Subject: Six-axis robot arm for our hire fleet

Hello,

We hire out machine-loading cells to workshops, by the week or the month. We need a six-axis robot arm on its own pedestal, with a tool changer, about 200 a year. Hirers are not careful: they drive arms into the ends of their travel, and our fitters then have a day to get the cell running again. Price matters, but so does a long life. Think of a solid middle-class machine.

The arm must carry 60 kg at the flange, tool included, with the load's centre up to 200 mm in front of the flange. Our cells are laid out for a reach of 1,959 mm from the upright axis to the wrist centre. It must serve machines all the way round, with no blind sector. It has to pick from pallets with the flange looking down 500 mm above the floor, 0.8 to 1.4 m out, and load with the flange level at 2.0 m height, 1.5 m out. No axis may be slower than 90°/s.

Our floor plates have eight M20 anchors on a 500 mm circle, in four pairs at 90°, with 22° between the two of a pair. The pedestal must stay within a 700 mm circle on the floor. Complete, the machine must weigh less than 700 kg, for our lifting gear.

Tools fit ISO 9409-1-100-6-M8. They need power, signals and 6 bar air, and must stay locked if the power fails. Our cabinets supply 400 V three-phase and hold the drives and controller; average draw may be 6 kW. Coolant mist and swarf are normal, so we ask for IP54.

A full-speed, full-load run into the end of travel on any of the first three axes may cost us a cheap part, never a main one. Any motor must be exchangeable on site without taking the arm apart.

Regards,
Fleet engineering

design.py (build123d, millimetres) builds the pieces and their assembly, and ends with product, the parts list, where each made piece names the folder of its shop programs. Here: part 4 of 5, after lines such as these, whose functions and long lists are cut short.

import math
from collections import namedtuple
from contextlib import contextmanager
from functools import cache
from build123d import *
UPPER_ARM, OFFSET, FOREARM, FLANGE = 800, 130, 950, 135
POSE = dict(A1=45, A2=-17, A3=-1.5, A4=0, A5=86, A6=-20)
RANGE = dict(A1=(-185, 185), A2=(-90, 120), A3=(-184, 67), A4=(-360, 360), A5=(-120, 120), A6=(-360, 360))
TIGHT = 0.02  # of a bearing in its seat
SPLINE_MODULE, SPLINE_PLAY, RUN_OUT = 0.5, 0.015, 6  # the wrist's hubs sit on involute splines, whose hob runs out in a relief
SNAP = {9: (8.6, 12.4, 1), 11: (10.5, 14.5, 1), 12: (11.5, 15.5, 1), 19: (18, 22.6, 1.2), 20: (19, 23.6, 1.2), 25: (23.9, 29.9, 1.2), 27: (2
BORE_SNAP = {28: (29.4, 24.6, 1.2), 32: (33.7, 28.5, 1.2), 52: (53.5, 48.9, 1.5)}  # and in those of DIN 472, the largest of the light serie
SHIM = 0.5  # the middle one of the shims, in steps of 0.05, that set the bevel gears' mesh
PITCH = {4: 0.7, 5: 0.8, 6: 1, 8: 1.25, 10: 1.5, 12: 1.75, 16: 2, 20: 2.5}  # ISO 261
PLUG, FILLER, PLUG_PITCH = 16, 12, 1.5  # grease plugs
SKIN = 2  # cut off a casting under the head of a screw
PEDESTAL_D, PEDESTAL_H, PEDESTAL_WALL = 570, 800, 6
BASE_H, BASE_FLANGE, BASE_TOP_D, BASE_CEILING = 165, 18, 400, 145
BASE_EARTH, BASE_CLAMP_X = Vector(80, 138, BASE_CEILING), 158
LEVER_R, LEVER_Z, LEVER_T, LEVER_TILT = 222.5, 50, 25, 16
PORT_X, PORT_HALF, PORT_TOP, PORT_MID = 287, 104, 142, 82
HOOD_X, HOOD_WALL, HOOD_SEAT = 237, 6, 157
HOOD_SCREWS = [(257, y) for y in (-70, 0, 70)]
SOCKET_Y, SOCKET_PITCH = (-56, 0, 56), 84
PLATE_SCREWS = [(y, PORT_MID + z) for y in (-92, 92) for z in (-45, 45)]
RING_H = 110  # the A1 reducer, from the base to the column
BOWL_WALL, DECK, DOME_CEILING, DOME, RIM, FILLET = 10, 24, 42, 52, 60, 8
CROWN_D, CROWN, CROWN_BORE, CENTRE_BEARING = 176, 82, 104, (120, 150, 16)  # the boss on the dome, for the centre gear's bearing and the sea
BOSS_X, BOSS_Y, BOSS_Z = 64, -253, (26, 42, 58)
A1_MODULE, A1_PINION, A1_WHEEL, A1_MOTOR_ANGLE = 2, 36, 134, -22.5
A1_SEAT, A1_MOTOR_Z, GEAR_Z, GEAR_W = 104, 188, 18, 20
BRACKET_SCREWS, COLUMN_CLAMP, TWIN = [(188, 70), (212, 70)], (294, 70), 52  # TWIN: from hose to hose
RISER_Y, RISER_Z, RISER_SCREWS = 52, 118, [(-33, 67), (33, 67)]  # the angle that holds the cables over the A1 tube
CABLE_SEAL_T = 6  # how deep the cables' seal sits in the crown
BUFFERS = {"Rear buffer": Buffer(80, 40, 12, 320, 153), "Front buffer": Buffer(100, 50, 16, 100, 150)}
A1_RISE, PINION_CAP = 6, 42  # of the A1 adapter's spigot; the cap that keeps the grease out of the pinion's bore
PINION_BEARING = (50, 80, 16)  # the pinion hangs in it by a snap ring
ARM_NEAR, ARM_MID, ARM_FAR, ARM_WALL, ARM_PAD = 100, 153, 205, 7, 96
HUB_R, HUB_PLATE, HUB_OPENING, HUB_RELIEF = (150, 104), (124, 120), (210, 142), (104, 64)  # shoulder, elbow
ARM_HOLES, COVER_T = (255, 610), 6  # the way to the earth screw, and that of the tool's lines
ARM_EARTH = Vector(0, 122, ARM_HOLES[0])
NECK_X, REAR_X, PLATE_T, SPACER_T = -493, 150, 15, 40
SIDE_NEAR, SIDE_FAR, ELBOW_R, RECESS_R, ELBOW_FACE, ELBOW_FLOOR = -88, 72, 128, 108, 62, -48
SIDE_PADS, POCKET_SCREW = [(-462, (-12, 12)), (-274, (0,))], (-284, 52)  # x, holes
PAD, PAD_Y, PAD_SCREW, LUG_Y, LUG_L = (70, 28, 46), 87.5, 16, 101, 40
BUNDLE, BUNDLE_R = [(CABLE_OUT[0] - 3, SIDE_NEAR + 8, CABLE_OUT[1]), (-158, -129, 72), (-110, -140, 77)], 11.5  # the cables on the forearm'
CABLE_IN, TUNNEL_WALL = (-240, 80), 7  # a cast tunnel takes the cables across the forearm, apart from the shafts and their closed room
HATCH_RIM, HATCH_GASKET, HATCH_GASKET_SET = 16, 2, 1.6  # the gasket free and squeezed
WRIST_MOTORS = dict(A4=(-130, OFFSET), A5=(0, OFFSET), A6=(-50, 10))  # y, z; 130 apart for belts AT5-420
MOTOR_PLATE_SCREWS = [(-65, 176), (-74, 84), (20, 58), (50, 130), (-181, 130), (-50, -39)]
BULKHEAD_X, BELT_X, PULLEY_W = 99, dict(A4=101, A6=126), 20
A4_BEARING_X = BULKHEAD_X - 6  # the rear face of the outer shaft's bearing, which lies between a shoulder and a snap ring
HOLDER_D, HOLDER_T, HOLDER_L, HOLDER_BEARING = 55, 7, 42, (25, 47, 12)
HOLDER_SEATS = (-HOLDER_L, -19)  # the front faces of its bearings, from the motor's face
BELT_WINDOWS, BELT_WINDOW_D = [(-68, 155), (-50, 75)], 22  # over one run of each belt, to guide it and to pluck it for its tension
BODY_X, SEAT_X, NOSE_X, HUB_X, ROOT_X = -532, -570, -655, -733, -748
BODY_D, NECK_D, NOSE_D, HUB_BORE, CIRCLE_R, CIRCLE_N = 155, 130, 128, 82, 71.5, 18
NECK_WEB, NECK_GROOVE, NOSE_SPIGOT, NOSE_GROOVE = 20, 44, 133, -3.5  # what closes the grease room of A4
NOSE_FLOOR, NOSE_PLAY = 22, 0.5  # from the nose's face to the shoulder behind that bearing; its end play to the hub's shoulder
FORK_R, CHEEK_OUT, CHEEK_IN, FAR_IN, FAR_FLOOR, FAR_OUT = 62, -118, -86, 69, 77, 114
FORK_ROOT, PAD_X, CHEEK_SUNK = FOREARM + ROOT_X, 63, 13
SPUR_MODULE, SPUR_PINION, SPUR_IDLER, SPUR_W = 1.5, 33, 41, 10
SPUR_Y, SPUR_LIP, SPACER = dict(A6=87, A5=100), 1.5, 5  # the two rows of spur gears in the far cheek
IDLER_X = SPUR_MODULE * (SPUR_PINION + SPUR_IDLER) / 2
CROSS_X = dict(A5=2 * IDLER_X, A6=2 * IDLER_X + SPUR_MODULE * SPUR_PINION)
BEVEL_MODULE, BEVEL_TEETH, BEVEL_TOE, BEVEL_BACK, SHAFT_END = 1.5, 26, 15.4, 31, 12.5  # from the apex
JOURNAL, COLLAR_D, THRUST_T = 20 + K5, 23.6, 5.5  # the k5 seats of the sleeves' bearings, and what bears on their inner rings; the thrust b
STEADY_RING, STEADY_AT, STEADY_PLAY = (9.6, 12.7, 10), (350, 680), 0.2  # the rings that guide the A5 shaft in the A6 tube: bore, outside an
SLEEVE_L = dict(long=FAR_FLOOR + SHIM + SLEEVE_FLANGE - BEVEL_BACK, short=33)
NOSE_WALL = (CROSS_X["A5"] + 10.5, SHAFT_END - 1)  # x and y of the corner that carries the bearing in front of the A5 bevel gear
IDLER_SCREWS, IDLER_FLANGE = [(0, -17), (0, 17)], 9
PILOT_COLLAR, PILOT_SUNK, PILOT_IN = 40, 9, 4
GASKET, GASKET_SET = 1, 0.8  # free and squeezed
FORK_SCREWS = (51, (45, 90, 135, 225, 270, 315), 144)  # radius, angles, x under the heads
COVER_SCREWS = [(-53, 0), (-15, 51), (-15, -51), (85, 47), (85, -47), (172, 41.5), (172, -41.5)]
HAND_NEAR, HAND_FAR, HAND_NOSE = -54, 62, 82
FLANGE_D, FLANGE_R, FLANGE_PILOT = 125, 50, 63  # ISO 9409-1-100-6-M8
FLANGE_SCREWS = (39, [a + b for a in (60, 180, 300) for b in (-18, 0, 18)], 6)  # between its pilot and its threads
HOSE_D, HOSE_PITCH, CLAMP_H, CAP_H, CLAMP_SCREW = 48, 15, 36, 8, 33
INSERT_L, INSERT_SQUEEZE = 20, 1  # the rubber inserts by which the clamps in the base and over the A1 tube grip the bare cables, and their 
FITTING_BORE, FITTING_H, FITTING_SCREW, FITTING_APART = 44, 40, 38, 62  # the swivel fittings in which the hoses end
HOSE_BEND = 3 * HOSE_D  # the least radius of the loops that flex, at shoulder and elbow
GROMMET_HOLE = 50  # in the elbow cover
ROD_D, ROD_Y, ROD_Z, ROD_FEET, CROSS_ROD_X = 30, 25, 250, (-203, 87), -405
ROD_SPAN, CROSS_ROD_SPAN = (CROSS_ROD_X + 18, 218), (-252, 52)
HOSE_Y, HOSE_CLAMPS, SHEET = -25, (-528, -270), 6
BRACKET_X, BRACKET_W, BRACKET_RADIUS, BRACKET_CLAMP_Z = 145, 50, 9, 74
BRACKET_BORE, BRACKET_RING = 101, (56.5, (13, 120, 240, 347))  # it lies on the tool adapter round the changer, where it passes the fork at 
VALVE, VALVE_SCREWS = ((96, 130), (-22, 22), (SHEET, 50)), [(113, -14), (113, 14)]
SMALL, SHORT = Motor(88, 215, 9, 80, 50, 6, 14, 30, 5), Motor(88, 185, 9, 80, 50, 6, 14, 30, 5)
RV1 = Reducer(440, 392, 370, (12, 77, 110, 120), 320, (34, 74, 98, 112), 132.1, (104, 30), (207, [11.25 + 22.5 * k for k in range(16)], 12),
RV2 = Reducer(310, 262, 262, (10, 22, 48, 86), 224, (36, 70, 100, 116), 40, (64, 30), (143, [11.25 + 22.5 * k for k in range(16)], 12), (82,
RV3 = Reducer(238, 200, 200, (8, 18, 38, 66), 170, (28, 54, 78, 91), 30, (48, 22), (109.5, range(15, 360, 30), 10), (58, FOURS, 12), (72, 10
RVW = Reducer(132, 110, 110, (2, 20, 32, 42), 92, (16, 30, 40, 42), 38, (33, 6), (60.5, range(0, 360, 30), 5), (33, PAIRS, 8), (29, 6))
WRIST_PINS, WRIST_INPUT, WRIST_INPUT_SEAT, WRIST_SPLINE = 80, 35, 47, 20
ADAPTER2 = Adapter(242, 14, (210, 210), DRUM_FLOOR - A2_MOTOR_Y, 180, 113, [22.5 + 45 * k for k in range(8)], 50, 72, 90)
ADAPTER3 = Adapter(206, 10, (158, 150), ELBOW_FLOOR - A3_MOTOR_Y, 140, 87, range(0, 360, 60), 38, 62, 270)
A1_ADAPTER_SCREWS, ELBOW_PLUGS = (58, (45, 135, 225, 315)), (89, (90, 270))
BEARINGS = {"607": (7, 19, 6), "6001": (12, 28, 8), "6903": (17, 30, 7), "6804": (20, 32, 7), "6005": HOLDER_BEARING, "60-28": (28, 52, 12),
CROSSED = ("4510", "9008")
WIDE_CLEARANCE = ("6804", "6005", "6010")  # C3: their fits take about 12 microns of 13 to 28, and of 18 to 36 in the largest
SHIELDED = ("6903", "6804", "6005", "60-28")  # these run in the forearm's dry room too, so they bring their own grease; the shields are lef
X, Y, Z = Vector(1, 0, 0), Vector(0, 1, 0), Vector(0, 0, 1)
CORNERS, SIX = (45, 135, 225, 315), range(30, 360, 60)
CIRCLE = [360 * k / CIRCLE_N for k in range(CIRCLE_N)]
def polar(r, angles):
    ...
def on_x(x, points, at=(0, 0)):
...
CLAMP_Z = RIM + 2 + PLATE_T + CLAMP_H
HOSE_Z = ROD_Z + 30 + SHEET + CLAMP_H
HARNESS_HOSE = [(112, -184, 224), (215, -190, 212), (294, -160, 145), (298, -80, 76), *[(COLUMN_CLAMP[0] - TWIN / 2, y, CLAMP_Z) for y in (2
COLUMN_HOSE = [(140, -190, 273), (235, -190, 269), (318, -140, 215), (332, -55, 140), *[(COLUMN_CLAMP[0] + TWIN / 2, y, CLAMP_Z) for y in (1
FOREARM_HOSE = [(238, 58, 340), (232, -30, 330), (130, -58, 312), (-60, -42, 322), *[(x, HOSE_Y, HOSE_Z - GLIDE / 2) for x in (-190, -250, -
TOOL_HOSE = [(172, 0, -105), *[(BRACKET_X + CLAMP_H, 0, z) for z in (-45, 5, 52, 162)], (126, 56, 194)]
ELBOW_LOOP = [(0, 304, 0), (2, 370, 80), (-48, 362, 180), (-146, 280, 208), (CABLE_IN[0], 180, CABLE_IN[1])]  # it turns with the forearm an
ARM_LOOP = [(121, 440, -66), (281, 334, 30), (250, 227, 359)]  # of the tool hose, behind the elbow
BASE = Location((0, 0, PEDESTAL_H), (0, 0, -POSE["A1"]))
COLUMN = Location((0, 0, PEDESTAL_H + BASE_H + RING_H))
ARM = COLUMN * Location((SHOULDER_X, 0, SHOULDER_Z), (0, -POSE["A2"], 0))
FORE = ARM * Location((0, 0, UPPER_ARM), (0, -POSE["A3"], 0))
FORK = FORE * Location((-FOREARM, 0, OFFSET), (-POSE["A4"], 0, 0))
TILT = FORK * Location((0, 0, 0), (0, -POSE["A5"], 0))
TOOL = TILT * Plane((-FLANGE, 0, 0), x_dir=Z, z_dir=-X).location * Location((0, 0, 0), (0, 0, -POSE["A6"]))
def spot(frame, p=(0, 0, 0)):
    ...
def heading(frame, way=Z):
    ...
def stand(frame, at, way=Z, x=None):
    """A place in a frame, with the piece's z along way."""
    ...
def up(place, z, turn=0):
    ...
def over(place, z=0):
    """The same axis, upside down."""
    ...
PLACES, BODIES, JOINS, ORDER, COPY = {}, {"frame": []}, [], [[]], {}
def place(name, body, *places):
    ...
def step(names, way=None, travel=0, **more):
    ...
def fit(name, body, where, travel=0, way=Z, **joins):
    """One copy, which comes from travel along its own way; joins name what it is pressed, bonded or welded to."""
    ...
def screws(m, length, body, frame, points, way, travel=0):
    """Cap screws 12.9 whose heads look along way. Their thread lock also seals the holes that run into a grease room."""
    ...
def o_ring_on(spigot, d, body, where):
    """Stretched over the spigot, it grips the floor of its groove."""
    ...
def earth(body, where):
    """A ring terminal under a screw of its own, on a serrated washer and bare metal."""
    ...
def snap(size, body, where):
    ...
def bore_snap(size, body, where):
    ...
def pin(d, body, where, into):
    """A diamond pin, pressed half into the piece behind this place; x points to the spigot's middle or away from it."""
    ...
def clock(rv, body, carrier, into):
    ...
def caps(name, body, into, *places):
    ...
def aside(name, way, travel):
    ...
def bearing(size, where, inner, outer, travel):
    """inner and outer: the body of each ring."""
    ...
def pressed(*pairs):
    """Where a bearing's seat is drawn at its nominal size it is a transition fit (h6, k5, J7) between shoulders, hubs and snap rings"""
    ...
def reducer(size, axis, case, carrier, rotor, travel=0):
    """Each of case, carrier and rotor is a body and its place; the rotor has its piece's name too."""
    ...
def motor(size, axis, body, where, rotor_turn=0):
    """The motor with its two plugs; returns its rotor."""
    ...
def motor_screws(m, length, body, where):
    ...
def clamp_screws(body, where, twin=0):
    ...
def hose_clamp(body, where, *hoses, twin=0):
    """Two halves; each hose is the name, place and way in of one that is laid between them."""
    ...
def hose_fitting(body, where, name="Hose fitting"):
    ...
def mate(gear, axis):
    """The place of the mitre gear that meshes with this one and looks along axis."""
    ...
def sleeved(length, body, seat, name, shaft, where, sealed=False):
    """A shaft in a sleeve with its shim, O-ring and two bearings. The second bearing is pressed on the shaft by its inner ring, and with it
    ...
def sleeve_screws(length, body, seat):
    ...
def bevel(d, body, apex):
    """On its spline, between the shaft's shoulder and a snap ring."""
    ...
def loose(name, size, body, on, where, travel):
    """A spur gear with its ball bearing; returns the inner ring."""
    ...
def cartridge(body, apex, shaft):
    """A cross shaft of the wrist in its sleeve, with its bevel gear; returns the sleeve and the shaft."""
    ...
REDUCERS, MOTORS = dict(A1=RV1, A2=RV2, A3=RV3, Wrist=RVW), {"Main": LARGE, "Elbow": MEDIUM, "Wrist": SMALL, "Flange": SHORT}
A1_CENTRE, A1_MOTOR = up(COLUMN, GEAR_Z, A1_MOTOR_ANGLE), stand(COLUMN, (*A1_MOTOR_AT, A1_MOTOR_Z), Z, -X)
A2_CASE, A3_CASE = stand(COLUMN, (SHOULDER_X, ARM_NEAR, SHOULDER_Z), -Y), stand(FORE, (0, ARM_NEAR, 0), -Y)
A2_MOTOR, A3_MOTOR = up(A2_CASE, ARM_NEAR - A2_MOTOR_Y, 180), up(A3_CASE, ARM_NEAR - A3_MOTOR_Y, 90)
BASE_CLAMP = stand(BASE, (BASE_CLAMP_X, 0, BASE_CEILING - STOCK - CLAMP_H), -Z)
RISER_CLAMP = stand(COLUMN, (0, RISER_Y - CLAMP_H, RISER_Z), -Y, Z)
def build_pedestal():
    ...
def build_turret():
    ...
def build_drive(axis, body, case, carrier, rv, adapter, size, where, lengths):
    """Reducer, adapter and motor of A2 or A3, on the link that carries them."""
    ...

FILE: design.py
def build_arm():
    carriers = [stand(ARM, (0, ARM_NEAR, z), -Y) for _, z in HUBS]
    build_drive("A2", "column", A2_CASE, carriers[0], RV2, ADAPTER2, "Main", A2_MOTOR, (50, 30, 35))
    for name, stop in zip(BUFFERS, A2_STOPS):
        fit(name, "column", COLUMN * stop.location, 20)
    fit("Upper arm", "upper arm", ARM, 150, Y)
    earth("upper arm", stand(ARM, ARM_EARTH, Y, -Z))
    caps("Hole cap 44", "upper arm", "Upper arm-1", stand(ARM, (0, ARM_FAR, ARM_HOLES[0]), Y))
    screws(16, 50, "upper arm", ARM, on_y(HUB_PLATE[0], polar(*RV2.out_screws[:2])), Y, 150)
    with aside("elbow", heading(ARM, -Y), 150):
        fit("Forearm", "forearm", FORE)
        seat = build_drive("A3", "forearm", A3_CASE, carriers[1], RV3, ADAPTER3, "Elbow", A3_MOTOR, (40, 25, 25))
        step(place("Filler plug", "forearm", *[seat * Location(p) for p in on_z(0, polar(*ELBOW_PLUGS))]), heading(seat), 300)
        for stop in A3_STOPS:
            fit("Elbow buffer", "forearm", FORE * stop.location, 15)
            screws(6, 45, "forearm", FORE * stop.location, on_z(SKIN - LUG_L, PAD_SCREWS), -Z)
        caps("Thread cap 8", "forearm", "Forearm-1", *[stand(FORE, (x + u, SIDE_NEAR - 2, OFFSET), -Y) for x, holes in SIDE_PADS for u in holes])
        screws(5, 8, "forearm", FORE, on_y(SIDE_NEAR + 6, [POCKET_SCREW]), -Y)
        COPY["harness fitting"] = hose_fitting("forearm", stand(FORE, on_y(SIDE_FAR, [CABLE_IN])[0], Y))
    screws(12, 40, "upper arm", ARM, on_y(HUB_PLATE[1], polar(*RV3.out_screws[:2]), HUBS[1]), Y, 150)
    shoulder, elbow = (stand(ARM, p, Y) for p in on_y(ARM_FAR, HUBS))
    fit("Shoulder cover", "upper arm", shoulder, 20)
    with aside("elbow cover", heading(elbow), 20):
        caps("Edge grommet", "upper arm", fit("Elbow cover", "upper arm", elbow), over(elbow))
    for name, kind, opening, at, fittings in zip(("Shoulder cover", "Elbow cover"), ("Hose fitting", "Hose swivel"), HUB_OPENING, HUBS, COVER_FITTINGS):
        screws(5, 16, "upper arm", ARM, on_y(ARM_FAR + COVER_T, polar(opening / 2 + 7, SIX), at), Y)
        COPY[name] = [hose_fitting("upper arm", stand(ARM, p, Y), kind) for p in on_y(ARM_FAR + COVER_T, fittings, at)]
    COPY["tool fitting"] = hose_fitting("upper arm", stand(ARM, (0, ARM_FAR, ARM_HOLES[1]), Y))


def along(x, way=-X):
    """A place on the forearm's axis."""
    return stand(FORE, (x, 0, OFFSET), way, Y)


def apex(x):
    """Of the bevel gear on the cross shaft at x."""
    return stand(FORK, (x, 0, 0), Y)


LONG = {axis: mate(apex(x), heading(FORK, X)) for axis, x in CROSS_X.items()}  # the places of the two long shafts


def build_roll():
    neck, nose_at, hub_at, out = along(NECK_X), along(NOSE_X), along(A4_OUT_X), along(A4_OUT_X, X)
    with aside("A4 neck", heading(neck), 30):
        o_ring_on(fit("A4 neck", "forearm", neck), NECK_D, "forearm", up(neck, NECK_GROOVE))
        fit("Seal 35x47x7", "forearm", up(neck, NECK_WEB - 7), 60, press="A4 neck-1")
    screws(6, 20, "forearm", neck, on_z(8, polar(CIRCLE_R, CIRCLE)), Z)
    fit("A4 housing", "forearm", along(BODY_X), 60)
    reducer("Wrist", "A4", ("forearm", out), ("fork", out), ("Wrist reducer input 28", "A4 shaft", out), -190)
    screws(5, 35, "forearm", out, on_z(RVW.case[1], polar(*RVW.case_screws[:2])), -Z, 130)
    clock(RVW, "fork", out, COPY["A4 reducer"][1])
    with aside("A4 nose", heading(FORE, -X), 30):
        nose = fit("A4 nose", "forearm", nose_at)
        o_ring_on(nose, NOSE_SPIGOT, "forearm", up(nose_at, NOSE_GROOVE))
        inner, outer = bearing("9008", along(HUB_X + NOSE_FLOOR), "fork", "forearm", 40)
        fit("Seal 95x115x12", "forearm", along(HUB_X, X), -20, press=nose)
    screws(6, 20, "forearm", nose_at, on_z(8, polar(CIRCLE_R, CIRCLE)), Z, 100)
    for frame, plug in ((neck, NECK_PLUG), (nose_at, NOSE_PLUG)):
        fit("Filler plug", "forearm", stand(frame, *plug), 30)
    with aside("A4 hub", heading(FORE, -X), 160):  # its faces to the reducer and the fork get liquid gasket
        hub = fit("A4 hub", "fork", hub_at)
        fit("Steady bush", "fork", up(hub_at, -4), -20, press=hub)  # it lifts the middle shaft's whirling speed over its 4345 rpm
        pin(6, "fork", up(hub_at, A4_OUT_X - ROOT_X) * Location(HUB_PIN), hub)
    pressed((outer, nose), (inner, hub))
    screws(8, 25, "fork", hub_at, on_z(HUB_FLOOR, polar(*RVW.out_screws[:2])), Z, 170)
    with aside("outer shaft", heading(FORE, X), 760):
        tube = fit("A4 shaft", "A4 shaft", along(0, X))
        snap(28, "A4 shaft", along(A4_BEARING_X - 12 - SNAP[28][2], X))
        inner, outer = bearing("60-28", along(A4_BEARING_X), "A4 shaft", "forearm", -40)
    bore_snap(52, "forearm", along(A4_BEARING_X, X))
    fit("Shaft pulley 28", "A4 shaft", along(BELT_X["A4"], X), 60)
    snap(27, "A4 shaft", along(BELT_X["A4"] + PULLEY_W, X))
    pressed((inner, tube), (outer, "Forearm-1"))


def build_long_shafts():
    """The A6 tube in a short sleeve, and in it the A5 shaft; both bevel gears are held where they mesh, and their far ends float."""
    tube_at, bar_at, seat = LONG["A6"], LONG["A5"], stand(FORK, (CROSS_X["A6"] + BEVEL_BACK, 0, 0), X)
    nose = NOSE_WALL[0] - CROSS_X["A5"] - 6
    fit("Shim 13", "fork", up(bar_at, nose - 2 * SHIM), 120)
    with aside("long shafts", heading(seat), 130):
        with sleeved("short", "fork", seat, "A6 shaft", "A6 shaft", tube_at, sealed=True) as (_, tube):
            fit("Shaft seal", "A6 shaft", up(tube_at, A6_NOSE + 10), -20, press=tube)
            fit("Needle bearing", "A6 shaft", up(tube_at, A6_NOSE), -15, press=tube)
            snap(20, "A6 shaft", up(seat, SLEEVE_L["short"]))  # the collar of its second bearing
        bevel(20, "A6 shaft", tube_at)
        with aside("inner shaft", heading(seat), 1020):
            bar = fit("A5 shaft", "A5 rotor", bar_at)
            for z in STEADY_AT:  # they lift its whirling speed over its 3333 rpm; each is stretched over the shaft and sized down into its groove
                step(place("Steady ring", "A5 rotor", up(bar_at, z)), in_place="opened")
        fit("Shim 10", "A6 shaft", up(bar_at, BEVEL_BACK + THRUST_T), -45)
        for body, z in (("A6 shaft", THRUST_T / 2), ("A5 rotor", 0)):
            fit("Thrust race", body, up(bar_at, BEVEL_BACK + z), -45)
        bevel(10, "A5 rotor", bar_at)
        inner, _ = bearing("607", up(bar_at, nose), "A5 rotor", "fork", -15)
    pressed((inner, bar))
    sleeve_screws("short", "fork", seat)


def build_tilt_body():
    """Returns the ring of its far bearing that is still to get its sleeve."""
    tilt, nose = stand(TILT, (0, CHEEK_IN, 0), Y), stand(TILT, (FLANGE_T - FLANGE, 0, 0), X, Y)
    last, seat = mate(apex(0), heading(TILT, -X)), stand(TILT, (-BEVEL_BACK, 0, 0), -X)
    with aside("tilt body", heading(FORK, -X), 200):
        body = fit("Tilt body", "tilt body", TILT)
        for plug in TILT_PLUGS:
            fit("Grease plug", "tilt body", stand(TILT, *plug), 20)
        far, outer = bearing("4510", stand(TILT, (0, HAND_FAR - TILT_SEAT, 0), Y), "fork", "tilt body", 30)
        fit("Seal 45x70x8", "tilt body", stand(TILT, (0, HAND_FAR, 0), -Y), -20, press=body)
        reducer("Wrist", "A5", ("tilt body", tilt), ("fork", up(apex(0), CHEEK_IN)), ("Wrist reducer input 12", "A5 input", up(apex(0), CHEEK_IN)), -50)
        screws(5, 25, "tilt body", TILT, on_y(CHEEK_IN + RVW.case[1], polar(RVW.case_screws[0], A5_CASE_ANGLES)), -Y, 45)
        with aside("A6 input cartridge", heading(seat), 90):
            with sleeved("short", "tilt body", seat, "A6 input shaft", "A6 input", last):
                pass  # it carries only its bearings
            bevel(20, "A6 input", last)
        sleeve_screws("short", "tilt body", seat)
        reducer("Wrist", "A6", ("tilt body", nose), ("tool", over(TOOL, -FLANGE_T)), ("Wrist reducer input 12", "A6 input", over(last, FLANGE - FLANGE_T)), -50)
        screws(5, 20, "tilt body", nose, on_z(RVW.case[1], polar(*RVW.case_screws[:2])), -Z, 45)
    pressed((outer, body))
    return far


def build_wrist():
    with aside("fork", heading(FORK, -X), 940):
        fit("Fork", "fork", FORK)
        build_long_shafts()
        for at, _ in FORK_PLUGS:
            fit("Grease plug", "fork", stand(FORK, at - Z * 1.5), 30)
    screws(8, 70, "fork", FORK, on_x(FORK_SCREWS[2], polar(*FORK_SCREWS[:2])), -X, 290)
    far, cheek = build_tilt_body(), up(apex(0), CHEEK_OUT)
    fit("Pilot", "fork", up(cheek, PILOT_SUNK), -50)
    fit("Pull dowel 6x40", "fork", cheek * Location((-RVW.pin[0], 0, 0)), -45, press="Fork-1")
    fit("Bore cap 40", "fork", over(cheek), 15, press="Fork-1")
    seats = on_y(CHEEK_OUT + CHEEK_SUNK, polar(*RVW.out_screws[:2]))
    step(place("Hard washer", "fork", *[stand(FORK, p, -Y) for p in seats]), heading(FORK, -Y), 20)
    screws(8, 35, "fork", FORK, [p - Y * 3 for p in seats], -Y, 50)
    cartridge("A6 cross shaft", apex(CROSS_X["A6"]), "Cross shaft")
    sleeve, hollow = cartridge("A6 hollow shaft", apex(0), "Cross shaft")
    idler = apex(IDLER_X)
    stud = fit("Idler pin", "fork", up(idler, FAR_FLOOR), 50)
    screws(5, 12, "fork", up(idler, FAR_FLOOR), on_z(IDLER_FLANGE - 5, IDLER_SCREWS), Z, 45)
    lower = loose("Idler gear", "6001", "A6 idler", "fork", up(idler, SPUR_Y["A6"]), 40)
    cartridge("A5 cross shaft", apex(CROSS_X["A5"]), "Pinion shaft")
    fit("Spacer 12", "fork", up(idler, SPUR_Y["A5"] + SPUR_LIP - SPACER), 25)
    upper = loose("Idler gear", "6001", "A5 idler", "fork", up(idler, SPUR_Y["A5"]), 25)
    snap(12, "fork", up(idler, SPUR_Y["A5"] + SPUR_LIP + 8))
    with aside("A5 input", heading(idler), 190):
        through = fit("A5 input shaft", "A5 input", apex(0))
        snap(12, "A5 input", up(apex(0), INPUT_BEARING[0] - SNAP[12][2]))
        inner, outer = bearing("6001", up(apex(0), INPUT_BEARING[0]), "A5 input", "A6 hollow shaft", 30)
    bore_snap(28, "A6 hollow shaft", up(apex(0), INPUT_BEARING[1]))
    fit("Input gear", "A5 input", up(apex(0), SPUR_Y["A5"]), 25)
    snap(11, "A5 input", up(apex(0), SPUR_Y["A5"] + SPUR_W))
    pressed((far, sleeve), (lower, stud), (upper, stud), (inner, through), (outer, hollow))
    fit("Fork gasket", "fork", stand(FORK, (0, FAR_OUT + (GASKET_SET - GASKET) / 2, 0), Y), 20)
    fit("Fork cover", "fork", stand(FORK, (0, FAR_OUT + GASKET_SET, 0), Y), 20)
    screws(4, 12, "fork", FORK, on_y(FAR_OUT + GASKET_SET + 3, COVER_SCREWS), Y)


def set_screw(body, hub, z):
    """In a hub on the shaft of a wrist motor, a quarter turn from the key."""
    fit("Set screw M5x6", body, stand(hub, (0, SMALL.shaft / 2 + 6, z), Y), 20)


def build_pulley_holder(where):
    with aside("pulley holder", heading(where), 90):
        holder = fit("Pulley holder", "forearm", where)
        rear = bearing("6005", up(where, HOLDER_SEATS[1]), "A4 rotor", "forearm", 25)
        with aside("pulley and bearing", heading(where), -50):
            wheel = fit("A4 motor pulley", "A4 rotor", up(where, BELT_X["A4"] - REAR_X - PLATE_T))
            front = bearing("6005", up(where, HOLDER_SEATS[0]), "A4 rotor", "forearm", 50)
        snap(25, "A4 rotor", up(where, HOLDER_SEATS[1] + HOLDER_BEARING[2]))
    for inner, outer in (front, rear):
        pressed((inner, wheel), (outer, holder))

def build_wrist_motors():
    face, on_tube = REAR_X + PLATE_T, lambda x: up(LONG["A6"], x - APEX_X["A6"])
    fit("Shaft pulley 20", "A6 shaft", on_tube(BELT_X["A6"]), 60)
    snap(19, "A6 shaft", on_tube(BELT_X["A6"] + PULLEY_W))
    for axis in BELT_X:
        to = Vector(0, WRIST_MOTORS[axis][0], WRIST_MOTORS[axis][1] - OFFSET)
        step(place("Motor belt", "forearm", stand(FORE, (BELT_X[axis] + 2, 0, OFFSET), X, to.cross(X))), in_place="wound")  # endless, laid in its channel before its motor
    JOINS.append([bearing("6903", on_tube(REAR_X), "A6 shaft", "forearm", 40)[0], "A6 shaft-1", "glue"])  # slid on with retaining compound: a press would load the shaft's front bearings
    plate = fit("Motor plate", "forearm", stand(FORE, (REAR_X, 0, 0), X), 40)
    screws(6, 20, "forearm", FORE, on_x(face - 7, MOTOR_PLATE_SCREWS), X)
    build_pulley_holder(stand(FORE, (face, *WRIST_MOTORS["A4"]), X, Z))
    for axis, size, sockets_toward, screw in (("A4", "Wrist", Z, 25), ("A6", "Flange", -Y, 20)):
        where = stand(FORE, (face, *WRIST_MOTORS[axis]), X, sockets_toward)
        with aside(axis + " motor", heading(where), 90):
            motor(size, axis, "forearm", where)
            if axis == "A6":
                fit("A6 motor pulley", "A6 rotor", up(where, BELT_X[axis] - face), -40)
                set_screw("A6 rotor", where, -PULLEY_SCREW)
        seats = on_z(SMALL.flange, polar(SMALL.circle, CORNERS))
        step(place("Washer M5", "forearm", *[where * Location(p) for p in seats]), heading(where), MOTORS[size].length)
        screws(5, screw, "forearm", where, [p + Z for p in seats], Z, MOTORS[size].length + 20)
    caps("Hole cap 22", "forearm", plate, *[stand(FORE, p, X) for p in on_x(face, BELT_WINDOWS)])
    fit("A5 spacer", "forearm", along(face, X), 260)
    where, coupling = stand(FORE, (face + SPACER_T, *WRIST_MOTORS["A5"]), X, -Z), up(LONG["A5"], face - COUPLING_SUNK - APEX_X["A5"])
    with aside("A5 motor", heading(where), 220):
        motor("Wrist", "A5", "forearm", where, heading(where, X).get_signed_angle(heading(coupling, X), heading(where)))
        fit("Shaft coupling", "A5 rotor", coupling, -40)
        set_screw("A5 rotor", coupling, COUPLING_SCREW)
    motor_screws(SMALL, 60, "forearm", where)
    hatch = FORE * HATCH.location
    fit("Hatch gasket", "forearm", up(hatch, (HATCH_GASKET_SET - HATCH_GASKET) / 2), 20)
    fit("Hatch cover", "forearm", up(hatch, HATCH_GASKET_SET), 20)
    screws(5, 14, "forearm", hatch, on_z(HATCH_GASKET_SET + 3, HATCH_SCREWS), Z)


def build_tool():
    with aside("tool flange", heading(TOOL), 30):  # its pins and the adapter's are pressed in on the bench, which spares the wrist's bearings
        flange = fit("Tool flange", "tool", TOOL)
        pin(RVW.pin[1], "tool", over(TOOL, -FLANGE_T) * Location((-RVW.pin[0], 0, 0)), flange)
        pin(8, "tool", TOOL * Location((FLANGE_R, 0, 0)), flange)
    screws(6, 20, "tool", TOOL, on_z(12 - FLANGE_T, polar(*FLANGE_SCREWS[:2])), Z, 40)
    with aside("tool adapter", heading(TOOL), 40):
        adapter = fit("Tool adapter", "tool", TOOL)
        pin(6, "tool", up(TOOL, ADAPTER_T, CHANGER_PIN_AT) * Location((CHANGER_R, 0, 0)), adapter)
    screws(8, 25, "tool", TOOL, on_z(ADAPTER_T - 9, polar(FLANGE_R, SIX)), Z, 40)
    master, body, seats = up(TOOL, ADAPTER_T), up(TOOL, ADAPTER_T + MASTER_L), on_z(LOCK_Z, polar(LOCK_R, SIX))
    fit("Hose bracket", "tool", master, 40)
    screws(5, 16, "tool", master, on_z(SHEET, polar(*BRACKET_RING)), Z)
    lock = place("Changer piston", "tool", master) + place("Changer ball", "tool", *[body * Location(p) for p in seats])
    module = lambda name, where, points: place(name, "tool", where) + place("Changer screw", "tool", *[stand(where, p, X) for p in points])
    step(place("Changer master", "tool", master) + module("Changer master module", master, MASTER_SCREWS) + lock, heading(TOOL), 30)
    fit("Changer valve", "tool", master, 60)
    screws(4, 50, "tool", master, on_z(VALVE[2][1], VALVE_SCREWS), Z)
    screws(6, 20, "tool", TOOL, on_z(ADAPTER_T + 10, polar(CHANGER_R, range(0, 360, 60))), Z, 70)
    unlocked = [heading(TOOL, -Z * LOCK_STROKE), *[heading(TOOL, (Z * p.Z - p) * 0.16) for p in seats]]  # the piston draws back, and the balls give way
    step(place("Changer tool side", "tool", body) + module("Changer tool module", body, MODULE_SCREWS), heading(TOOL), 60,
         aside={copy: [round(v, 3) for v in way] for copy, way in zip(lock, unlocked)})
    clamp = stand(master, (BRACKET_X + CLAMP_H, 0, BRACKET_CLAMP_Z), X, Z)
    hose_clamp("tool", clamp, ("Tool hose", TOOL, X))


def build_hoses():
    feet = []
    for x in ROD_FEET:
        feet.append(fit("Foot clamp", "forearm", FORE * Location((x, ROD_Y, ROD_Z)), 30))
        screws(8, 20, "forearm", FORE, on_z(FOOT_Z + 8, [(x, ROD_Y + y) for y in (-32, 32)]), Z, 70)
    bar = fit("Guide rod", "forearm", stand(FORE, (ROD_SPAN[0], ROD_Y, ROD_Z), X), -480)
    JOINS.extend([bar, foot, "clamp"] for foot in feet)
    fit("Plate clamp", "forearm", stand(FORE, (160, ROD_Y, ROD_Z), -Y, X), 90, X, clamp=bar)
    tee = fit("Tee clamp", "forearm", stand(FORE, (CROSS_ROD_X, ROD_Y, ROD_Z), Z, -Y), -60, Y, clamp=bar)
    bar = fit("Cross rod", "forearm", stand(FORE, (CROSS_ROD_X, CROSS_ROD_SPAN[0], ROD_Z), Y), -70, clamp=tee)
    fit("Plate clamp", "forearm", stand(FORE, (CROSS_ROD_X, HOSE_Y, ROD_Z), Z, -Y), 260, X, clamp=bar)
    caps("Rod cap", "forearm", "Guide rod-1", stand(FORE, (ROD_SPAN[1], ROD_Y, ROD_Z), X))
    caps("Rod cap", "forearm", bar, stand(FORE, (CROSS_ROD_X, CROSS_ROD_SPAN[0], ROD_Z), -Y))
    plate = FORE * Location((0, HOSE_Y, ROD_Z + 30))
    fit("Guide plate", "forearm", plate, 30)
    screws(6, 16, "forearm", plate, on_z(SHEET, [(CROSS_ROD_X + x, 0) for x in (-24, 24)]), Z)
    guides = [FORE * Location((x, HOSE_Y, HOSE_Z)) for x in HOSE_CLAMPS]  # the hose lies loose and glides in them, so that the wrist draws on the loop at the elbow
    lower = [fit("Hose guide foot", "forearm", guide, 60) for guide in guides]
    hose = fit("Forearm hose", "forearm", FORE, 120)
    JOINS.extend([hose, half, "rests"] for half in lower)
    for guide in guides:
        fit("Hose guide cap", "forearm", over(guide), -60)
        clamp_screws("forearm", guide)
    seats = on_y(BOSS_Y, [(x, z) for x in (-BOSS_X, BOSS_X) for z in BOSS_Z[::2]])
    step(place("Washer M8", "column", *[stand(COLUMN, p, -Y) for p in seats]), -Y, 15)
    step(place("Cap screw M8x10, bright", "column", *[stand(COLUMN, p - Y * 1.6, -Y) for p in seats]), -Y, 20)
    fit("Column bracket", "column", up(COLUMN, RIM + 2), 30)
    screws(6, 30, "column", COLUMN, on_z(RIM + 2 + PLATE_T, BRACKET_SCREWS), Z)
    hose_clamp("column", stand(COLUMN, (*COLUMN_CLAMP, CLAMP_Z), Z, Y), *[(name, COLUMN, Vector(0.15, 0, 1).normalized()) for name in ("Harness hose", "Column hose")], twin=TWIN)
    plate = stand(BASE, (PORT_X, 0, 0), X)
    fit("Connector plate", "frame", plate, 30)
    screws(6, 16, "frame", plate, on_z(SHEET, PLATE_SCREWS), Z)
    for name, y in zip(SOCKETS, SOCKET_Y):
        fit(name, "frame", plate * Location((y, PORT_MID, SHEET)), 40)
    screws(4, 10, "frame", plate, on_z(SHEET + 4, [(y, PORT_MID + s * SOCKET_PITCH / 2) for y in SOCKET_Y for s in (-1, 1)]), Z, 45)
    fit("Hood", "frame", BASE, 150, X)
    screws(8, 25, "frame", BASE, on_z(HOOD_SEAT - SKIN, HOOD_SCREWS), Z)


# ---------------------------------------------------------------- cables
def run(body, frame, *points):
    return [(body, spot(frame, p), None) for p in points]


def through(body, frame, corners, step=90):
    return [(body, spot(frame, p), heading(frame, way)) for p, way in course(corners, step)]


def aimed(line):
    """Gives each point without a direction the mean of those from the point before it and to the point after it."""
    near = zip([line[0], *line], line, [*line[1:], line[-1]])
    return [(body, p, way or ((p - a[1]).normalized() + (b[1] - p).normalized() if a[1] != p != b[1] else b[1] - a[1]).normalized()) for a, (body, p, way), b in near]


def strand(line, radius, angle):
    """One cable of a bundle, that far from the bundle's middle."""
    line = aimed(line)
    return [(body, p + n.rotate(Axis((0, 0, 0), way), angle) * radius, way) for (body, p, way), n in zip(line, across([q[1:] for q in line]))]


def cable(d, line, finish="black rubber"):
    return {"d": d, "finish": finish, "through": [[body, [round(v, 1) for v in p], [round(v, 3) for v in way]] for body, p, way in aimed(line)]}


def arch(start, end, radius):
    """A hose's loop on the far side, between two ends (body, point) that both look along y."""
    (first, a), (last, b) = start, end
    way, top = Vector(b.X - a.X, 0, b.Z - a.Z).normalized(), max(a.Y, b.Y) + 5
    bow = lambda p, sign, turns: [(Vector(p.X, top, p.Z) + (way * sign * (1 - c) + Y * s) * radius, way * s + Y * sign * c) for c, s in polar(1, turns)]
    return [(first, a, Y), *[(first, *q) for q in bow(a, 1, (20, 55))], *[(last, *q) for q in bow(b, -1, (55, 20))], (last, b, -Y)]


def riser():
    """From the clamp in the base, once round the base and up the A1 tube to the clamp on the column: 1.1 m, which A1 twists by 170 degrees a metre."""
    coil = [(BASE_CLAMP_X + 14, 0, 106), (85, 0, 106), (55, -115, 62), (-95, -140, 36), (-172, -20, 34), (-105, 135, 34), (40, 150, 34), (95, 40, 34), (0, 0, 34), (0, 0, BASE_H - 14)]
    start, *free = through("frame", BASE, coil, 70)
    return [start, ("frame", spot(BASE_CLAMP, (-INSERT_L / 2, 0, 0)), start[2]), *free] + [("column", spot(RISER_CLAMP, (x, 0, 0)), Z) for x in (CROWN - CABLE_SEAL_T - RISER_Z, 14)]


def insert_places():
    """In the middle of both clamps, each turned as the cables lie there."""
    stations = [q[1:] for q in riser()]
    return [Plane(clamp.position, x_dir=across(stations)[end], z_dir=stations[end][1]).location for clamp, end in ((BASE_CLAMP, 0), (RISER_CLAMP, -1))]


def cable_tie():
    """Once round the bundle on the forearm's side, with its cut tail below."""
    _, middle, way = aimed(run("forearm", FORE, *BUNDLE))[1]
    frame = Plane(middle, x_dir=way * way.Z - Z, z_dir=way).location
    return run("forearm", frame, *on_z(0, polar(BUNDLE_R + 6.5, range(0, 361, 30))), (BUNDLE_R + 9, 9, 0))


def cables():
    pin = lambda socket, k: [("frame", spot(BASE, (PORT_X + SHEET - 18, SOCKET_Y[socket] + (-8, 8)[k % 2], PORT_MID - 21 + 14 * (k // 2))), heading(BASE, -X))]
    plug = lambda axis, k, body: [(body, *COPY[axis + " plugs"][k])]
    lower, upper, fore, tool = through("column", COLUMN, HARNESS_HOSE), through("column", COLUMN, COLUMN_HOSE), through("forearm", FORE, FOREARM_HOSE), through("tool", TOOL, TOOL_HOSE)
    inward = lambda body, p, way=-1: [(body, p - Y * (FITTING_H + 4), Y * way)]
    (harness_in, tool_in), (harness_out,), tool_out = COPY["Shoulder cover"], COPY["Elbow cover"], COPY["tool fitting"]
    on_column = lambda loop: [("column", *q[1:]) for q in loop[:-1]] + loop[-1:]
    shoulder_loop, column_to_arm = on_column(arch(lower[-1][:2], ("upper arm", harness_in), HOSE_BEND)), on_column(arch(upper[-1][:2], ("upper arm", tool_in), HOSE_BEND + TWIN))
    # The cables slide through the swivel on the A3 axis. They are laid straight at the middle of A3, which twists the 1.5 m between the shoulder cover and the forearm by 85 degrees a metre.
    on_forearm = lambda *points: [spot(FORE.inverse(), p) for p in points]
    elbow_loop = through("forearm", FORE, [*on_forearm(harness_out), *ELBOW_LOOP, *on_forearm(COPY["harness fitting"])])
    round_back = through("forearm", FORE, [*on_forearm(tool_out, tool_out + Y * 98), *ARM_LOOP, FOREARM_HOSE[0]], 180)
    arm_to_forearm = [("upper arm", *q[1:]) for q in round_back[:2]] + round_back[2:-1] + fore[:1]
    wrist_loop = [fore[-1], *run("forearm", FORE, (-1066, 54, 222)), tool[0]]
    trunk = riser()
    to_arm = [*strand(trunk, 7, 180), *run("column", COLUMN, (4, -14, 180), (8, -105, 214), (50, -172, 224)), *lower[:-1], *shoulder_loop, *inward("upper arm", harness_in), *run("upper arm", ARM, (33, 162, 50))]
    harness = [*to_arm, *run("upper arm", ARM, (42, 160, 250), (42, 160, 610), (10, 162, 750)), *inward("upper arm", harness_out, 1), *elbow_loop, *inward("forearm", COPY["harness fitting"]),
               *run("forearm", FORE, (-231, 0, CABLE_IN[1]), *BUNDLE)]
    behind = run("forearm", FORE, (15, -142, 78), (100, -140, 52))
    tails = dict(A3=lambda k: run("forearm", FORE, (-62 + 30 * k, -158, 80)), A4=lambda k: run("forearm", FORE, (175, -108, 58), (218 + 12 * k, -66, 88), (212 + 12 * k, -66, 160), (190 + 8 * k, -92, 200), (196, -135 + 14 * k, 198)),
                 A6=lambda k: run("forearm", FORE, (155, -122, 12 + 18 * k)), A5=lambda k: run("forearm", FORE, (170, -112, 62), (205 + 10 * k, -55, 66)))
    lines = [cable(HOSE_D, loop) for loop in (shoulder_loop, elbow_loop, column_to_arm, arm_to_forearm, wrist_loop)]  # the hoses, where they flex
    for n, axis in enumerate(tails):
        lines += [cable(d, pin(k, n + 2) + strand(harness + (behind if axis != "A3" else []), BUNDLE_R, 90 * n + 45 * k) + tails[axis](k) + plug(axis, k, "forearm")) for k, d in enumerate((10, 7))]
    for k, (d, radius, angle) in enumerate(((13, 17, 28), (7, 20, 72))):
        lines.append(cable(d, pin(k, 0) + strand(trunk, radius, angle) + run("column", COLUMN, (16, -12 + 22 * k, 178), (40, -68 + 40 * k, 226 + 14 * k)) + plug("A1", k, "column")))
        below = [(x, y - 12 * k, z) for x, y, z in ((-10, -30, 182), (-28, -108, 190), (-82, -134, 192), (-135, -135, 178), (-205, -135, 172), (-276, -138, 186))] + [(-320, -156, 240), (-314, -182, 290)] * k
        lines.append(cable(d, pin(k, 1) + strand(trunk, radius, -angle) + run("column", COLUMN, *below) + plug("A2", k, "column")))
    base_lug, arm_lug = COPY["frame earth"], COPY["upper arm earth"]
    lines.append(cable(4, [*pin(0, 6), *run("frame", BASE, (215, 20, 60), (160, 70, 90), (105, 150, 110), (80, 168, 128)), base_lug], "green plastic"))
    lines.append(cable(4, [(*base_lug[:2], -base_lug[2]), *run("frame", BASE, (98, 160, 125), (165, 66, 104), (200, 34, 104), (200, 8, 106)), *to_arm, *run("upper arm", ARM, (12, 140, 160)), arm_lug], "green plastic"))
    dress = [*run("column", COLUMN, (10, 10, 195), (16, -120, 252), (70, -185, 272)), *upper[:-1], *column_to_arm, *inward("upper arm", tool_in), *run("upper arm", ARM, (-32, 168, 45), (-34, 166, 300), (-8, 168, 565)),
             *inward("upper arm", tool_out, 1), *arm_to_forearm[:-1], *fore[:-1], *wrist_loop[:-1], *tool]
    at_tool = lambda p, way: ("tool", spot(TOOL, p), heading(TOOL, way))
    port = lambda k, way: at_tool((VALVE_PORTS[k][0], (VALVE[1][1] + 10) * (1 if k < 3 else -1), ADAPTER_T + VALVE_PORTS[k][1]), way)
    ends = [[*run("tool", TOOL, (10, 90, 60 + z), (58, 78, 30 + z)), at_tool((74, 40, ADAPTER_T + z), -Y)] for z in MODULE_GLANDS] + [[*run("tool", TOOL, (20, 104, 110), (100, 84, 72)), port(2, -Y)]]
    for k, (angle, end) in enumerate(zip((92, -92, 110), ends)):  # tool power, signals, air
        loop = run("tool", TOOL, (84, 98, 216 + 7 * k), (32, 120, 238 + 8 * k), (-14 - 5 * k, 120, 236 + 7 * k), (-20 - 8 * k, 104, 196))
        lines.append(cable(6, pin(2, k) + strand(trunk, 21, angle) + strand(dress, 5, 120 * k) + loop + end, "black plastic"))
    for k, angle in enumerate(AIR_PORTS):
        fitting, out = (Vector(*polar(r, [angle])[0], ADAPTER_T + AIR_Z) for r in (64, 88 + 14 * k))
        lines.append(cable(6, [port(k, Y), *run("tool", TOOL, (VALVE_PORTS[k][0] - 8, 72 + 14 * k, 38), (62, 104 + 20 * k, 40), out + X * 6), at_tool(fitting, (Z * fitting.Z - fitting).normalized())], "black plastic"))
    lines.append(cable(4, [at_tool((74, -34, ADAPTER_T + MODULE_GLANDS[0]), -Y), *run("tool", TOOL, (89, -54, 41)), port(3, Y)]))
    return [*lines, cable(3, cable_tie(), "black plastic")]


# ---------------------------------------------------------------- the product
for build in (build_pedestal, build_turret, build_arm, build_roll, build_wrist, build_wrist_motors, build_tool, build_hoses):
    build()

GREY, RED, BLACK, STEEL = "#5c5f66 paint", "#d2211c paint", "#1b1c1e paint", "steel"
IRON, CAST_ALU, BAR_ALU, SHEET_ALU = "ductile iron", "aluminium A356", "aluminium 6061-T6", "aluminium 5052-H32"
MILD, STRUCTURAL, GEAR_STEEL, TOUGH = "mild steel S235", "structural steel S355", "case-hardening steel 16MnCr5", "alloy steel 42CrMo4"
MADE = {
    (MILD, GREY): ["Foot ring", "Pedestal shell", "Top plate", "Door cover"],
    (STRUCTURAL, GREY): ["Stop lever"],
    (IRON, GREY): ["Base", "Column", "Upper arm"],
    (CAST_ALU, GREY): ["Hood", "Forearm", "Fork", "Tilt body"],  # the foundry treats the three links to T6 before they are machined
    (SHEET_ALU, GREY): ["Shoulder cover", "Elbow cover", "Hatch cover", "Fork cover"],
    (SHEET_ALU, BLACK): ["Connector plate", "Column bracket", "Guide plate", "Hose bracket"],
    (BAR_ALU, GREY): ["Motor plate"],
    (BAR_ALU, RED): ["Zero block"],
    (BAR_ALU, BLACK): ["A1 adapter", "A2 adapter", "A3 adapter", "A5 spacer", "A4 neck", "A4 housing", "A4 nose", "Tool adapter", "Cross rod", "Riser bracket"],
    (BAR_ALU, "aluminium"): ["Guide rod"],
    (GEAR_STEEL, STEEL): ["Centre gear", "A1 pinion", "Pinion shaft", "Cross shaft", "Idler gear", "Transfer gear", "Input gear"],
    (TOUGH, STEEL): ["A4 hub", "Tool flange", "Idler pin", "A4 shaft", "A5 shaft", "A6 shaft", "A5 input shaft", "A6 input shaft"],
    (TOUGH, "blackened steel"): ["Dog foot"],
    ("steel C45", STEEL): ["Cable tube", "Long sleeve", "Short sleeve", "Pilot"],
    ("steel C45", "blackened steel"): ["Pulley holder"],
    ("rubber NBR", "black rubber"): ["Fork gasket", "Hatch gasket"],
}
MOTOR_DATA = {"Main": ("163", 19, 3000, 32, 18000), "Elbow": ("116", 9.5, 4500, 14, 8800), "Wrist": ("88", 4.9, 4500, 6, 4900), "Flange": ("88", 2.7, 4500, 6, 3900)}  # size, N m, rpm, brake N m, grams
REDUCER_DATA = dict(A1=("hollow cycloidal reducer 320", 35.6, 79500), A2=("cycloidal reducer 320", 171, 44000), A3=("cycloidal reducer 160", 156, 21000), Wrist=("hollow-shaft cycloidal reducer 132, one stage, 250 N m", WRIST_PINS - 1, 3000))  # name, ratio, grams
RINGS = {  # name: what it is, its finish and material, bore, outside, width
    "Needle bearing": ("drawn cup needle bearing HK1010 10x14x10", STEEL, STEEL, 10.06, 14 + TIGHT, 10),
    "Shaft seal": ("sealing ring G 10x14x3", "black rubber", "rubber NBR", 10, 14, 3),
    "Thrust race": ("thrust ball bearing F10-18M 10x18x5.5", STEEL, STEEL, 10.06, 18, THRUST_T / 2),
    "Steady ring": ("PTFE guide ring 9.6x12.7x10", "white plastic", "PTFE", *STEADY_RING),
    "Steady bush": ("sintered bronze bush 20x26x15", "bronze", "sintered bronze", 20.08, 26 + 2 * TIGHT, 15),
    "Shim 10": ("shim ring DIN 988 10x16, 0.5 as measured", STEEL, STEEL, 10.1, 16, SHIM),
    "Shim 13": ("shim ring 13x18, 1 as measured", STEEL, STEEL, 13, 18.7, 2 * SHIM),
    "Spacer 12": ("spacer ring 12x16x5", STEEL, STEEL, 12.1, 16, SPACER),
    "Spacer 20": ("spacer ring 20x24x5", STEEL, STEEL, 20.1, COLLAR_D, SPACER),
    "Hard washer": ("hardened washer 8.4x18x3", "blackened steel", STEEL, 8.4, 18, 3),
    "Serrated washer": ("serrated lock washer DIN 6798 A6.4", "zinc steel", STEEL, 6.4, 11, 0.7),
}
CAPS = {  # name: what it is, its finish, hole, depth, head, oversize
    "Thread cap 8": ("protective cap for a thread M8", "#e3c91f plastic", 8, 6, 11, 0.04),
    "Thread cap 12": ("protective cap for a thread M12", "#e3c91f plastic", 12, 8, 15, 0.04),
    "Hole cap 22": ("rubber blanking plug 22", "black rubber", BELT_WINDOW_D, 8, 25, 0.4),
    "Hole cap 44": ("rubber blanking plug 44", "black rubber", FITTING_BORE, 7, 50, 0.4),
    "Bore cap 40": ("rubber-coated sealing cap 40x5", "black rubber", PILOT_COLLAR, 5, 0, 0.2),
    "Bore cap 42": ("rubber-coated sealing cap 42x4", "black rubber", PINION_CAP, 4, 0, 0.2),
}


STANDARDS = {"Cap screw": "ISO4762", "Set screw": "ISO4026", "Washer": "ISO7089", "Dowel": "ISO2338", "O-ring": "ORING"}


def thread(male, d, start, way, length, pitch=None):
    return {"male": male, "d": d, "pitch": pitch or PITCH[d], "from": list(Vector(start)), "to": list(Vector(start) + way * length)}

def pieces():
    listed = {name: {"folder": name.lower().replace(" ", "_"), "material": material, "finish": finish} for (material, finish), names in MADE.items() for name in names}
    buy = lambda name, what, finish, material="steel", **more: listed.update({name: {"bought": what, "finish": finish, "material": material, **more}})
    for name in PLACES:
        kind, size = name.split(",")[0].rpartition(" ")[::2]
        if kind in STANDARDS:
            listed[name] = {"bought": f"{STANDARDS[kind]} {size}"}
        if kind == "Diamond pin":
            buy(name, f"hardened and ground locating pin {size}, shank n6, head relieved to a diamond", STEEL)
        if kind == "Seal":
            buy(name, f"radial shaft seal {size} FKM", "black rubber", "rubber FKM")
    for size, (bore, d, width) in BEARINGS.items():
        suffix = "-2Z" * (size in SHIELDED) + " C3" * (size in WIDE_CLEARANCE)
        kind = "crossed roller bearing with one-piece rings" if size in CROSSED else "ball bearing"
        for which in ("inner", "outer"):
            buy(f"Bearing {size} {which} ring", f"BEARING {size}" if bore <= 25 and not suffix else f"{kind} {size.replace('-', '/')}{suffix} {bore}x{d}x{width}" + ", greased for life" * (size in SHIELDED), STEEL)
    for size, (square, torque, rpm, brake, grams) in MOTOR_DATA.items():
        what = f"servo motor {square} mm 400 V {torque} N m {rpm} rpm with 24 V holding brake {brake} N m and multi-turn absolute encoder"
        for which, finish, share in (("housing", RED, 0.27), ("stator", "copper", 0.42), ("rotor", STEEL, 0.19), ("brake", "blackened steel", 0.1), ("encoder", "black plastic", 0.02)):
            buy(f"{size} motor {which}", what, finish, grams=round(grams * share))
        listed[f"{size} motor housing"]["threads"] = [thread(True, PLUGS[plug][0], p, -Z, 10, 1) for p, plug in sockets(MOTORS[size])]
    for size, (what, ratio, grams) in REDUCER_DATA.items():
        what, bright = f"{what}, ratio {ratio}", size in ("A1", "Wrist")
        for which, share in (("case", 0.39), ("carrier", 0.33), ("disc", 0.06), ("crankshaft", 0.018), ("main bearing", 0.025), ("input", 0.055), ("input gear", 0.035), ("input 12", 0.08), ("input 28", 0.09),
                             ("cam", 0.01), ("input bearing", 0.01)):
            if f"{size} reducer {which}" in PLACES:
                buy(f"{size} reducer {which}", what, STEEL if bright or which != "case" else "blackened steel", grams=round(grams * share))
        listed[f"{size} reducer carrier"]["threads"] = [thread(False, m, p, Z, depth) for p, m, depth in carrier_threads(REDUCERS[size])]
        buy(f"{size} reducer O-ring", what, "black rubber", "rubber NBR")
    buy("Wrist reducer input seal", listed["Wrist reducer case"]["bought"], "black rubber", "rubber FKM")
    listed["A1 reducer input"]["threads"] = [thread(False, 6, p, -Z, 10) for p in on_z(RING_H + GEAR_Z, polar(76, SIX))]
    listed["A1 reducer case"]["threads"] = [thread(False, FILLER, A1_DRAIN[0], -A1_DRAIN[1], 16, PLUG_PITCH), *[thread(False, 4, ZERO_SEAT.from_local_coords(p), -ZERO_SEAT.z_dir, 12) for p in ZERO_SCREWS]]
    spline = lambda d: f"involute spline m{SPLINE_MODULE} z{spline_teeth(d)}"
    for bore in (10, 20):
        buy(f"Bevel gear {bore}", f"hardened and lapped mitre bevel gear m{BEVEL_MODULE} z{BEVEL_TEETH}, bore with {spline(bore)}", STEEL)
    for bore in (20, 28):
        buy(f"Shaft pulley {bore}", f"timing pulley AT5 5 mm pitch z32, bore with {spline(bore)}", STEEL)
    z = REAR_X + PLATE_T - BELT_X["A6"] - PULLEY_SCREW
    buy("A6 motor pulley", f"timing pulley AT5 5 mm pitch z32, {z + 7} long, bore 14 keyed", "aluminium", "aluminium", threads=[thread(False, 5, (0, 15, z), -Y, 8)])
    buy("A4 motor pulley", "timing pulley AT5 5 mm pitch z32, steel, long hub ground to 25 k5, bore 14 keyed", STEEL)
    buy("Motor belt", "toothed belt 16 AT5 420, 5 mm pitch", "black rubber", "TPU")
    buy("Shaft coupling", f"sleeve coupling, bore 14 keyed and sliding {spline(10)}", STEEL, threads=[thread(False, 5, (0, 13, COUPLING_SCREW), -Y, 6)])
    for size, (_, _, thick) in SNAP.items():
        series = "the light series SW" if size == PINION_BEARING[0] else "DIN 471"
        buy(f"Snap ring {size}", f"snap ring without lugs {size} x {thick}, for the groove of {series}", "blackened steel", "spring steel", flexible=True)
    for size, (floor, _, thick) in BORE_SNAP.items():
        buy(f"Bore snap ring {size}", f"snap ring for a bore, without lugs, {size} x {thick}, for a groove of {floor}", "blackened steel", "spring steel", flexible=True)
    for name, (what, finish, material, *_) in RINGS.items():
        buy(name, what, finish, material)
    listed["Steady ring"]["flexible"] = True
    for name, (what, finish, *_) in CAPS.items():
        buy(name, what, finish, "rubber NBR" if "rubber" in finish else "LDPE")
    buy("Sleeve shim", "laminated shim 45 x 72, peeled to 0.5 as measured", STEEL)
    buy("Pull dowel 6x40", "hardened and ground dowel pin ISO 8735 6 m6 x 40, with inside thread M4", STEEL, threads=[thread(False, 4, (0, 0, 0), Z, 6)])
    buy("Edge grommet", f"edge protection grommet {GROMMET_HOLE}", "black rubber", "rubber EPDM")
    for name in ("Sill trim", "Jamb trim"):
        buy(name, f"clip-on edge protection profile for plate {PEDESTAL_WALL}, with steel core, cut to length as {name.lower()}", "black rubber", "rubber EPDM")
    buy("Cable seal", f"split multi-cable sealing insert {CROWN_BORE}, punched for its cables", "black rubber", "rubber EPDM")
    buy("Clamp insert", f"slit multi-cable strain relief insert for a hose clamp {HOSE_D}, punched for its cables", "black rubber", "rubber EPDM")
    buy("Rod cap", "push-on end cap for a rod 30", "black plastic", "LDPE")
    listed["Cap screw M8x10, bright"]["finish"] = "zinc steel"
    buy("Tube liner", "cable protection bush 92", "black plastic", "LDPE")
    buy("Earth lug", "crimp ring terminal M6, 6 mm2, protective earth", "tin", "copper")
    for name, b in BUFFERS.items():
        buy(name, f"polyurethane stop buffer {b.d} x {b.h} on a steel plate with stud M{b.stud}", "black plastic", "TPU", threads=[thread(True, b.stud, (0, 0, 0), -Z, 16)])
    buy("Elbow buffer", "polyurethane stop buffer 70 x 28 x 46 between steel plates, 2 x M6", "black plastic", "TPU", threads=[thread(False, 6, p, Z, 8) for p in on_z(0, PAD_SCREWS)])
    buy("Pivot screw", "shoulder screw ISO 7379 16 x 40, M12, thread lock", "blackened steel", threads=[thread(True, 12, (0, 0, -40), -Z, 18)])
    for name, what, m, length in (("Grease plug", "screw plug DIN 906 M16x1.5", PLUG, 10), ("Filler plug", "tall screw plug M12x1.5 with sealing edge", FILLER, 12)):
        buy(name, what, "zinc steel", threads=[thread(True, m, (0, 0, 0), -Z, length, PLUG_PITCH)])
    for (name, (d, _)), what, grams in zip(PLUGS.items(), ("8 poles, 630 V 70 A", "8 poles, 630 V 30 A", "12 poles, 50 V 3 A"), (320, 110, 60)):
        buy(name, f"keyed round connector plug M{d}, {what}", "nickel", "brass", grams=grams, threads=[thread(False, d, (0, 0, 0), -Z, 10, 1)])
    for name, what in zip(SOCKETS, ("690 V 40 A with leading earth contact", "50 V 5 A, screened", "50 V 5 A with air module 6 mm, 8 bar")):
        buy(name, "coded multi-pole connector socket, modular, " + what, "aluminium", "aluminium", grams=180)
    for kind, what in (("Hose clamp", "hose clamp 48"), ("Twin clamp", "twin hose clamp 48"), ("Hose guide", "gliding feed-through for a hose 48")):
        for which in ("foot", "cap"):
            buy(f"{kind} {which}", f"{which} of a {what}", "black plastic", "PA6")
    buy("Hose fitting", "swivel flange fitting for conduit 48, with gasket and strain relief insert", "black plastic", "PA6")
    buy("Hose swivel", "swivel flange fitting for conduit 48, with gasket, open bore", "black plastic", "PA6")
    for name, what in (("Foot clamp", "foot clamp"), ("Tee clamp", "tee clamp"), ("Plate clamp", "flange clamp")):
        buy(name, f"tube connector 30, {what} with its clamping screw", "#3a3b3e paint", "aluminium")
    listed["Plate clamp"]["threads"] = [thread(False, 6, (0, y, 30), -Z, 13) for y in (-24, 24)]
    for name in ("Harness hose", "Column hose", "Forearm hose", "Tool hose"):
        buy(name, f"corrugated conduit 48 polyamide, {name.lower()}", "#1b1c1e plastic", "PA6", flexible=True)
    for name, finish, grams in (("Changer master", "#c9bd8a paint", 1300), ("Changer tool side", "#d3c4b0 paint", 1030), ("Changer tool module", "black plastic", 130),
                                ("Changer master module", "black plastic", 150), ("Changer piston", STEEL, 110), ("Changer ball", STEEL, 4), ("Changer screw", STEEL, 7)):
        buy(name, "tool changer 100, ball lock with a spring that keeps it locked without air, with lock sensors, tool side with face ISO 9409-1-100-6-M8 and signal modules", finish, STEEL if finish == STEEL else "aluminium", grams=grams)
    tapped_for = lambda points, depth: [thread(False, 5, p - X * (MODULE_SCREW_L + 2 - depth), -X, depth) for p in points]
    listed["Changer master"]["threads"] = tapped_for(MASTER_SCREWS, 9)
    listed["Changer tool side"]["threads"] = [*tapped_for(MODULE_SCREWS, 18), *[thread(False, 8, p, -Z, 14) for p in on_z(TOOL_SIDE_L, polar(FLANGE_R, SIX))]]
    listed["Changer screw"]["threads"] = [thread(True, 5, (0, 0, 0), -Z, MODULE_SCREW_L)]
    buy("Changer valve", "5/2 solenoid valve 24 V 2 W, spring return to lock, push-in ports 6 mm", "#3a3b3e paint", "aluminium", grams=160)
    return listed


def hinge(name, on, moves, where, way=Z):
    limits = {"range": [end - POSE[name] for end in RANGE[name]]} if name in RANGE else {}
    return {"name": name, "type": "hinge", "on": on, "moves": moves, "at": [round(v, 4) for v in where.position], "axis": [round(v, 7) for v in heading(where, way)], **limits}


def joints():
    """A shaft that lies on an axis is listed on the link in which its gear meshes, though it has bearings in the link before"""
    axes = [hinge("A1", "frame", "column", COLUMN), hinge("A2", "column", "upper arm", A2_CASE), hinge("A3", "upper arm", "forearm", A3_CASE), hinge("A4", "forearm", "fork", along(A4_OUT_X)),
            hinge("A5", "fork", "tilt body", stand(FORK, (0, CHEEK_IN, 0), -Y)), hinge("A6", "tilt body", "tool", TOOL, -Z)]
    motor_at = lambda axis: stand(FORE, (REAR_X, *WRIST_MOTORS[axis]), -X)
    cross_at = lambda x: stand(FORK, (x, SPUR_Y["A6"], 0), -Y)
    wheels = [("A1 centre gear", "column", A1_CENTRE), ("A1 rotor", "column", A1_MOTOR), ("A2 rotor", "column", A2_MOTOR), ("A3 rotor", "forearm", A3_MOTOR),
              ("A4 shaft", "forearm", along(A4_BEARING_X)), ("A4 rotor", "forearm", motor_at("A4")),
              ("A5 input", "fork", cross_at(0)), ("A5 idler", "fork", cross_at(IDLER_X)), ("A5 cross shaft", "fork", cross_at(CROSS_X["A5"])), ("A5 rotor", "fork", along(ROOT_X)),
              ("A6 input", "tilt body", stand(TILT, (-HAND_NOSE, 0, 0), X)), ("A6 hollow shaft", "fork", cross_at(0)), ("A6 cross shaft", "fork", cross_at(CROSS_X["A6"])),
              ("A6 idler", "fork", cross_at(IDLER_X)), ("A6 transfer gear", "fork", cross_at(CROSS_X["A5"])), ("A6 shaft", "fork", along(ROOT_X)), ("A6 rotor", "forearm", motor_at("A6"))]
    lever = {**hinge("stop lever", "frame", "stop lever", BASE * PIVOT.location), "range": [-2 * LEVER_TILT, 0]}
    return [*axes, lever, *[hinge(name, on, name, where) for name, on, where in wheels]]


def couples():
    unit = lambda follows, axis, ratio, output=3: {"follows": follows, "drive": axis, "ratio": ratio, "between": [COPY[axis + " reducer"][k] for k in (2, output)], "unit": True}
    gears = lambda follows, drive, ratio, *between: {"follows": follows, "drive": drive, "ratio": ratio, "between": list(between)}
    belted = lambda follows, drive, band, *between: {"follows": follows, "drive": drive, "between": list(between), "belt": band}
    r1, r2, r3, wrist = (data[1] for data in REDUCER_DATA.values())
    down = -SPUR_PINION / SPUR_IDLER
    return [unit("A1 centre gear", "A1", r1), gears("A1 rotor", "A1 centre gear", -A1_WHEEL / A1_PINION, "A1 pinion-1", "Centre gear-1"), unit("A2 rotor", "A2", r2), unit("A3 rotor", "A3", -r3),
            unit("A4 shaft", "A4", -wrist), belted("A4 rotor", "A4 shaft", "Motor belt-1", "A4 motor pulley-1", "Shaft pulley 28-1"),
            unit("A5 input", "A5", wrist + 1, 0), gears("A5 idler", "A5 input", down, "Idler gear-2", "Input gear-1"),
            gears("A5 cross shaft", "A5 idler", 1 / down, "Pinion shaft-1", "Idler gear-2"), gears("A5 rotor", "A5 cross shaft", -1, COPY["A5 rotor bevel"], COPY["A5 cross shaft bevel"]),
            unit("A6 input", "A6", -wrist), gears("A6 hollow shaft", "A6 input", -1, COPY["A6 hollow shaft bevel"], COPY["A6 input bevel"]),
            gears("A6 idler", "A6 hollow shaft", down, "Idler gear-1", "Cross shaft-2"), gears("A6 transfer gear", "A6 idler", 1 / down, "Transfer gear-1", "Idler gear-1"),
            gears("A6 cross shaft", "A6 transfer gear", -1, "Cross shaft-1", "Transfer gear-1"), gears("A6 shaft", "A6 cross shaft", -1, COPY["A6 shaft bevel"], COPY["A6 cross shaft bevel"]),
            belted("A6 rotor", "A6 shaft", "Motor belt-2", "A6 motor pulley-1", "Shaft pulley 20-1")]


def tolerances():
    """The pin holes are reamed in jigs that centre on the spigots beside them."""
    held = lambda band, face, spigot, *holes: {"datums": [list(face), list(spigot)], "features": [{"at": list(p), "size": "H7", "position": band} for p in holes]}
    return {"Base": held(0.1, (0, 90, BASE_H), (RV1.carrier / 2, 0, BASE_H + 2), (-RV1.pin[0], 0, BASE_H - 5)),
            "Upper arm": held(0.08, (0, ARM_NEAR, RV2.carrier / 2 - 8), (RV2.carrier / 2, ARM_NEAR - 2, 0), (-RV2.pin[0], ARM_NEAR + 5, 0), (-RV3.pin[0], ARM_NEAR + 5, UPPER_ARM)),
            "Tool adapter": held(0.05, (0, 28, ADAPTER_T), (25, 0, ADAPTER_T - 3), (*CHANGER_PIN[0], ADAPTER_T - 4))}


def drive(axis, rated, peak, speed, **more):
    _, rotor, stator = COPY[axis + " motor"][:3]
    return {"joint": axis, "by": [stator, rotor], "rated": rated, "peak": peak, "speed": speed, "brake": True, **more}


def copies(name, piece):
    return [where * piece for where in PLACES[name]]


if __name__ == "__main__":
    assembly = Compound(children=[
        *copies("Foot ring", make_foot_ring()),  # Foot ring
        *copies("Pedestal shell", make_pedestal_shell()),  # Pedestal shell
        *copies("Top plate", make_top_plate()),  # Top plate
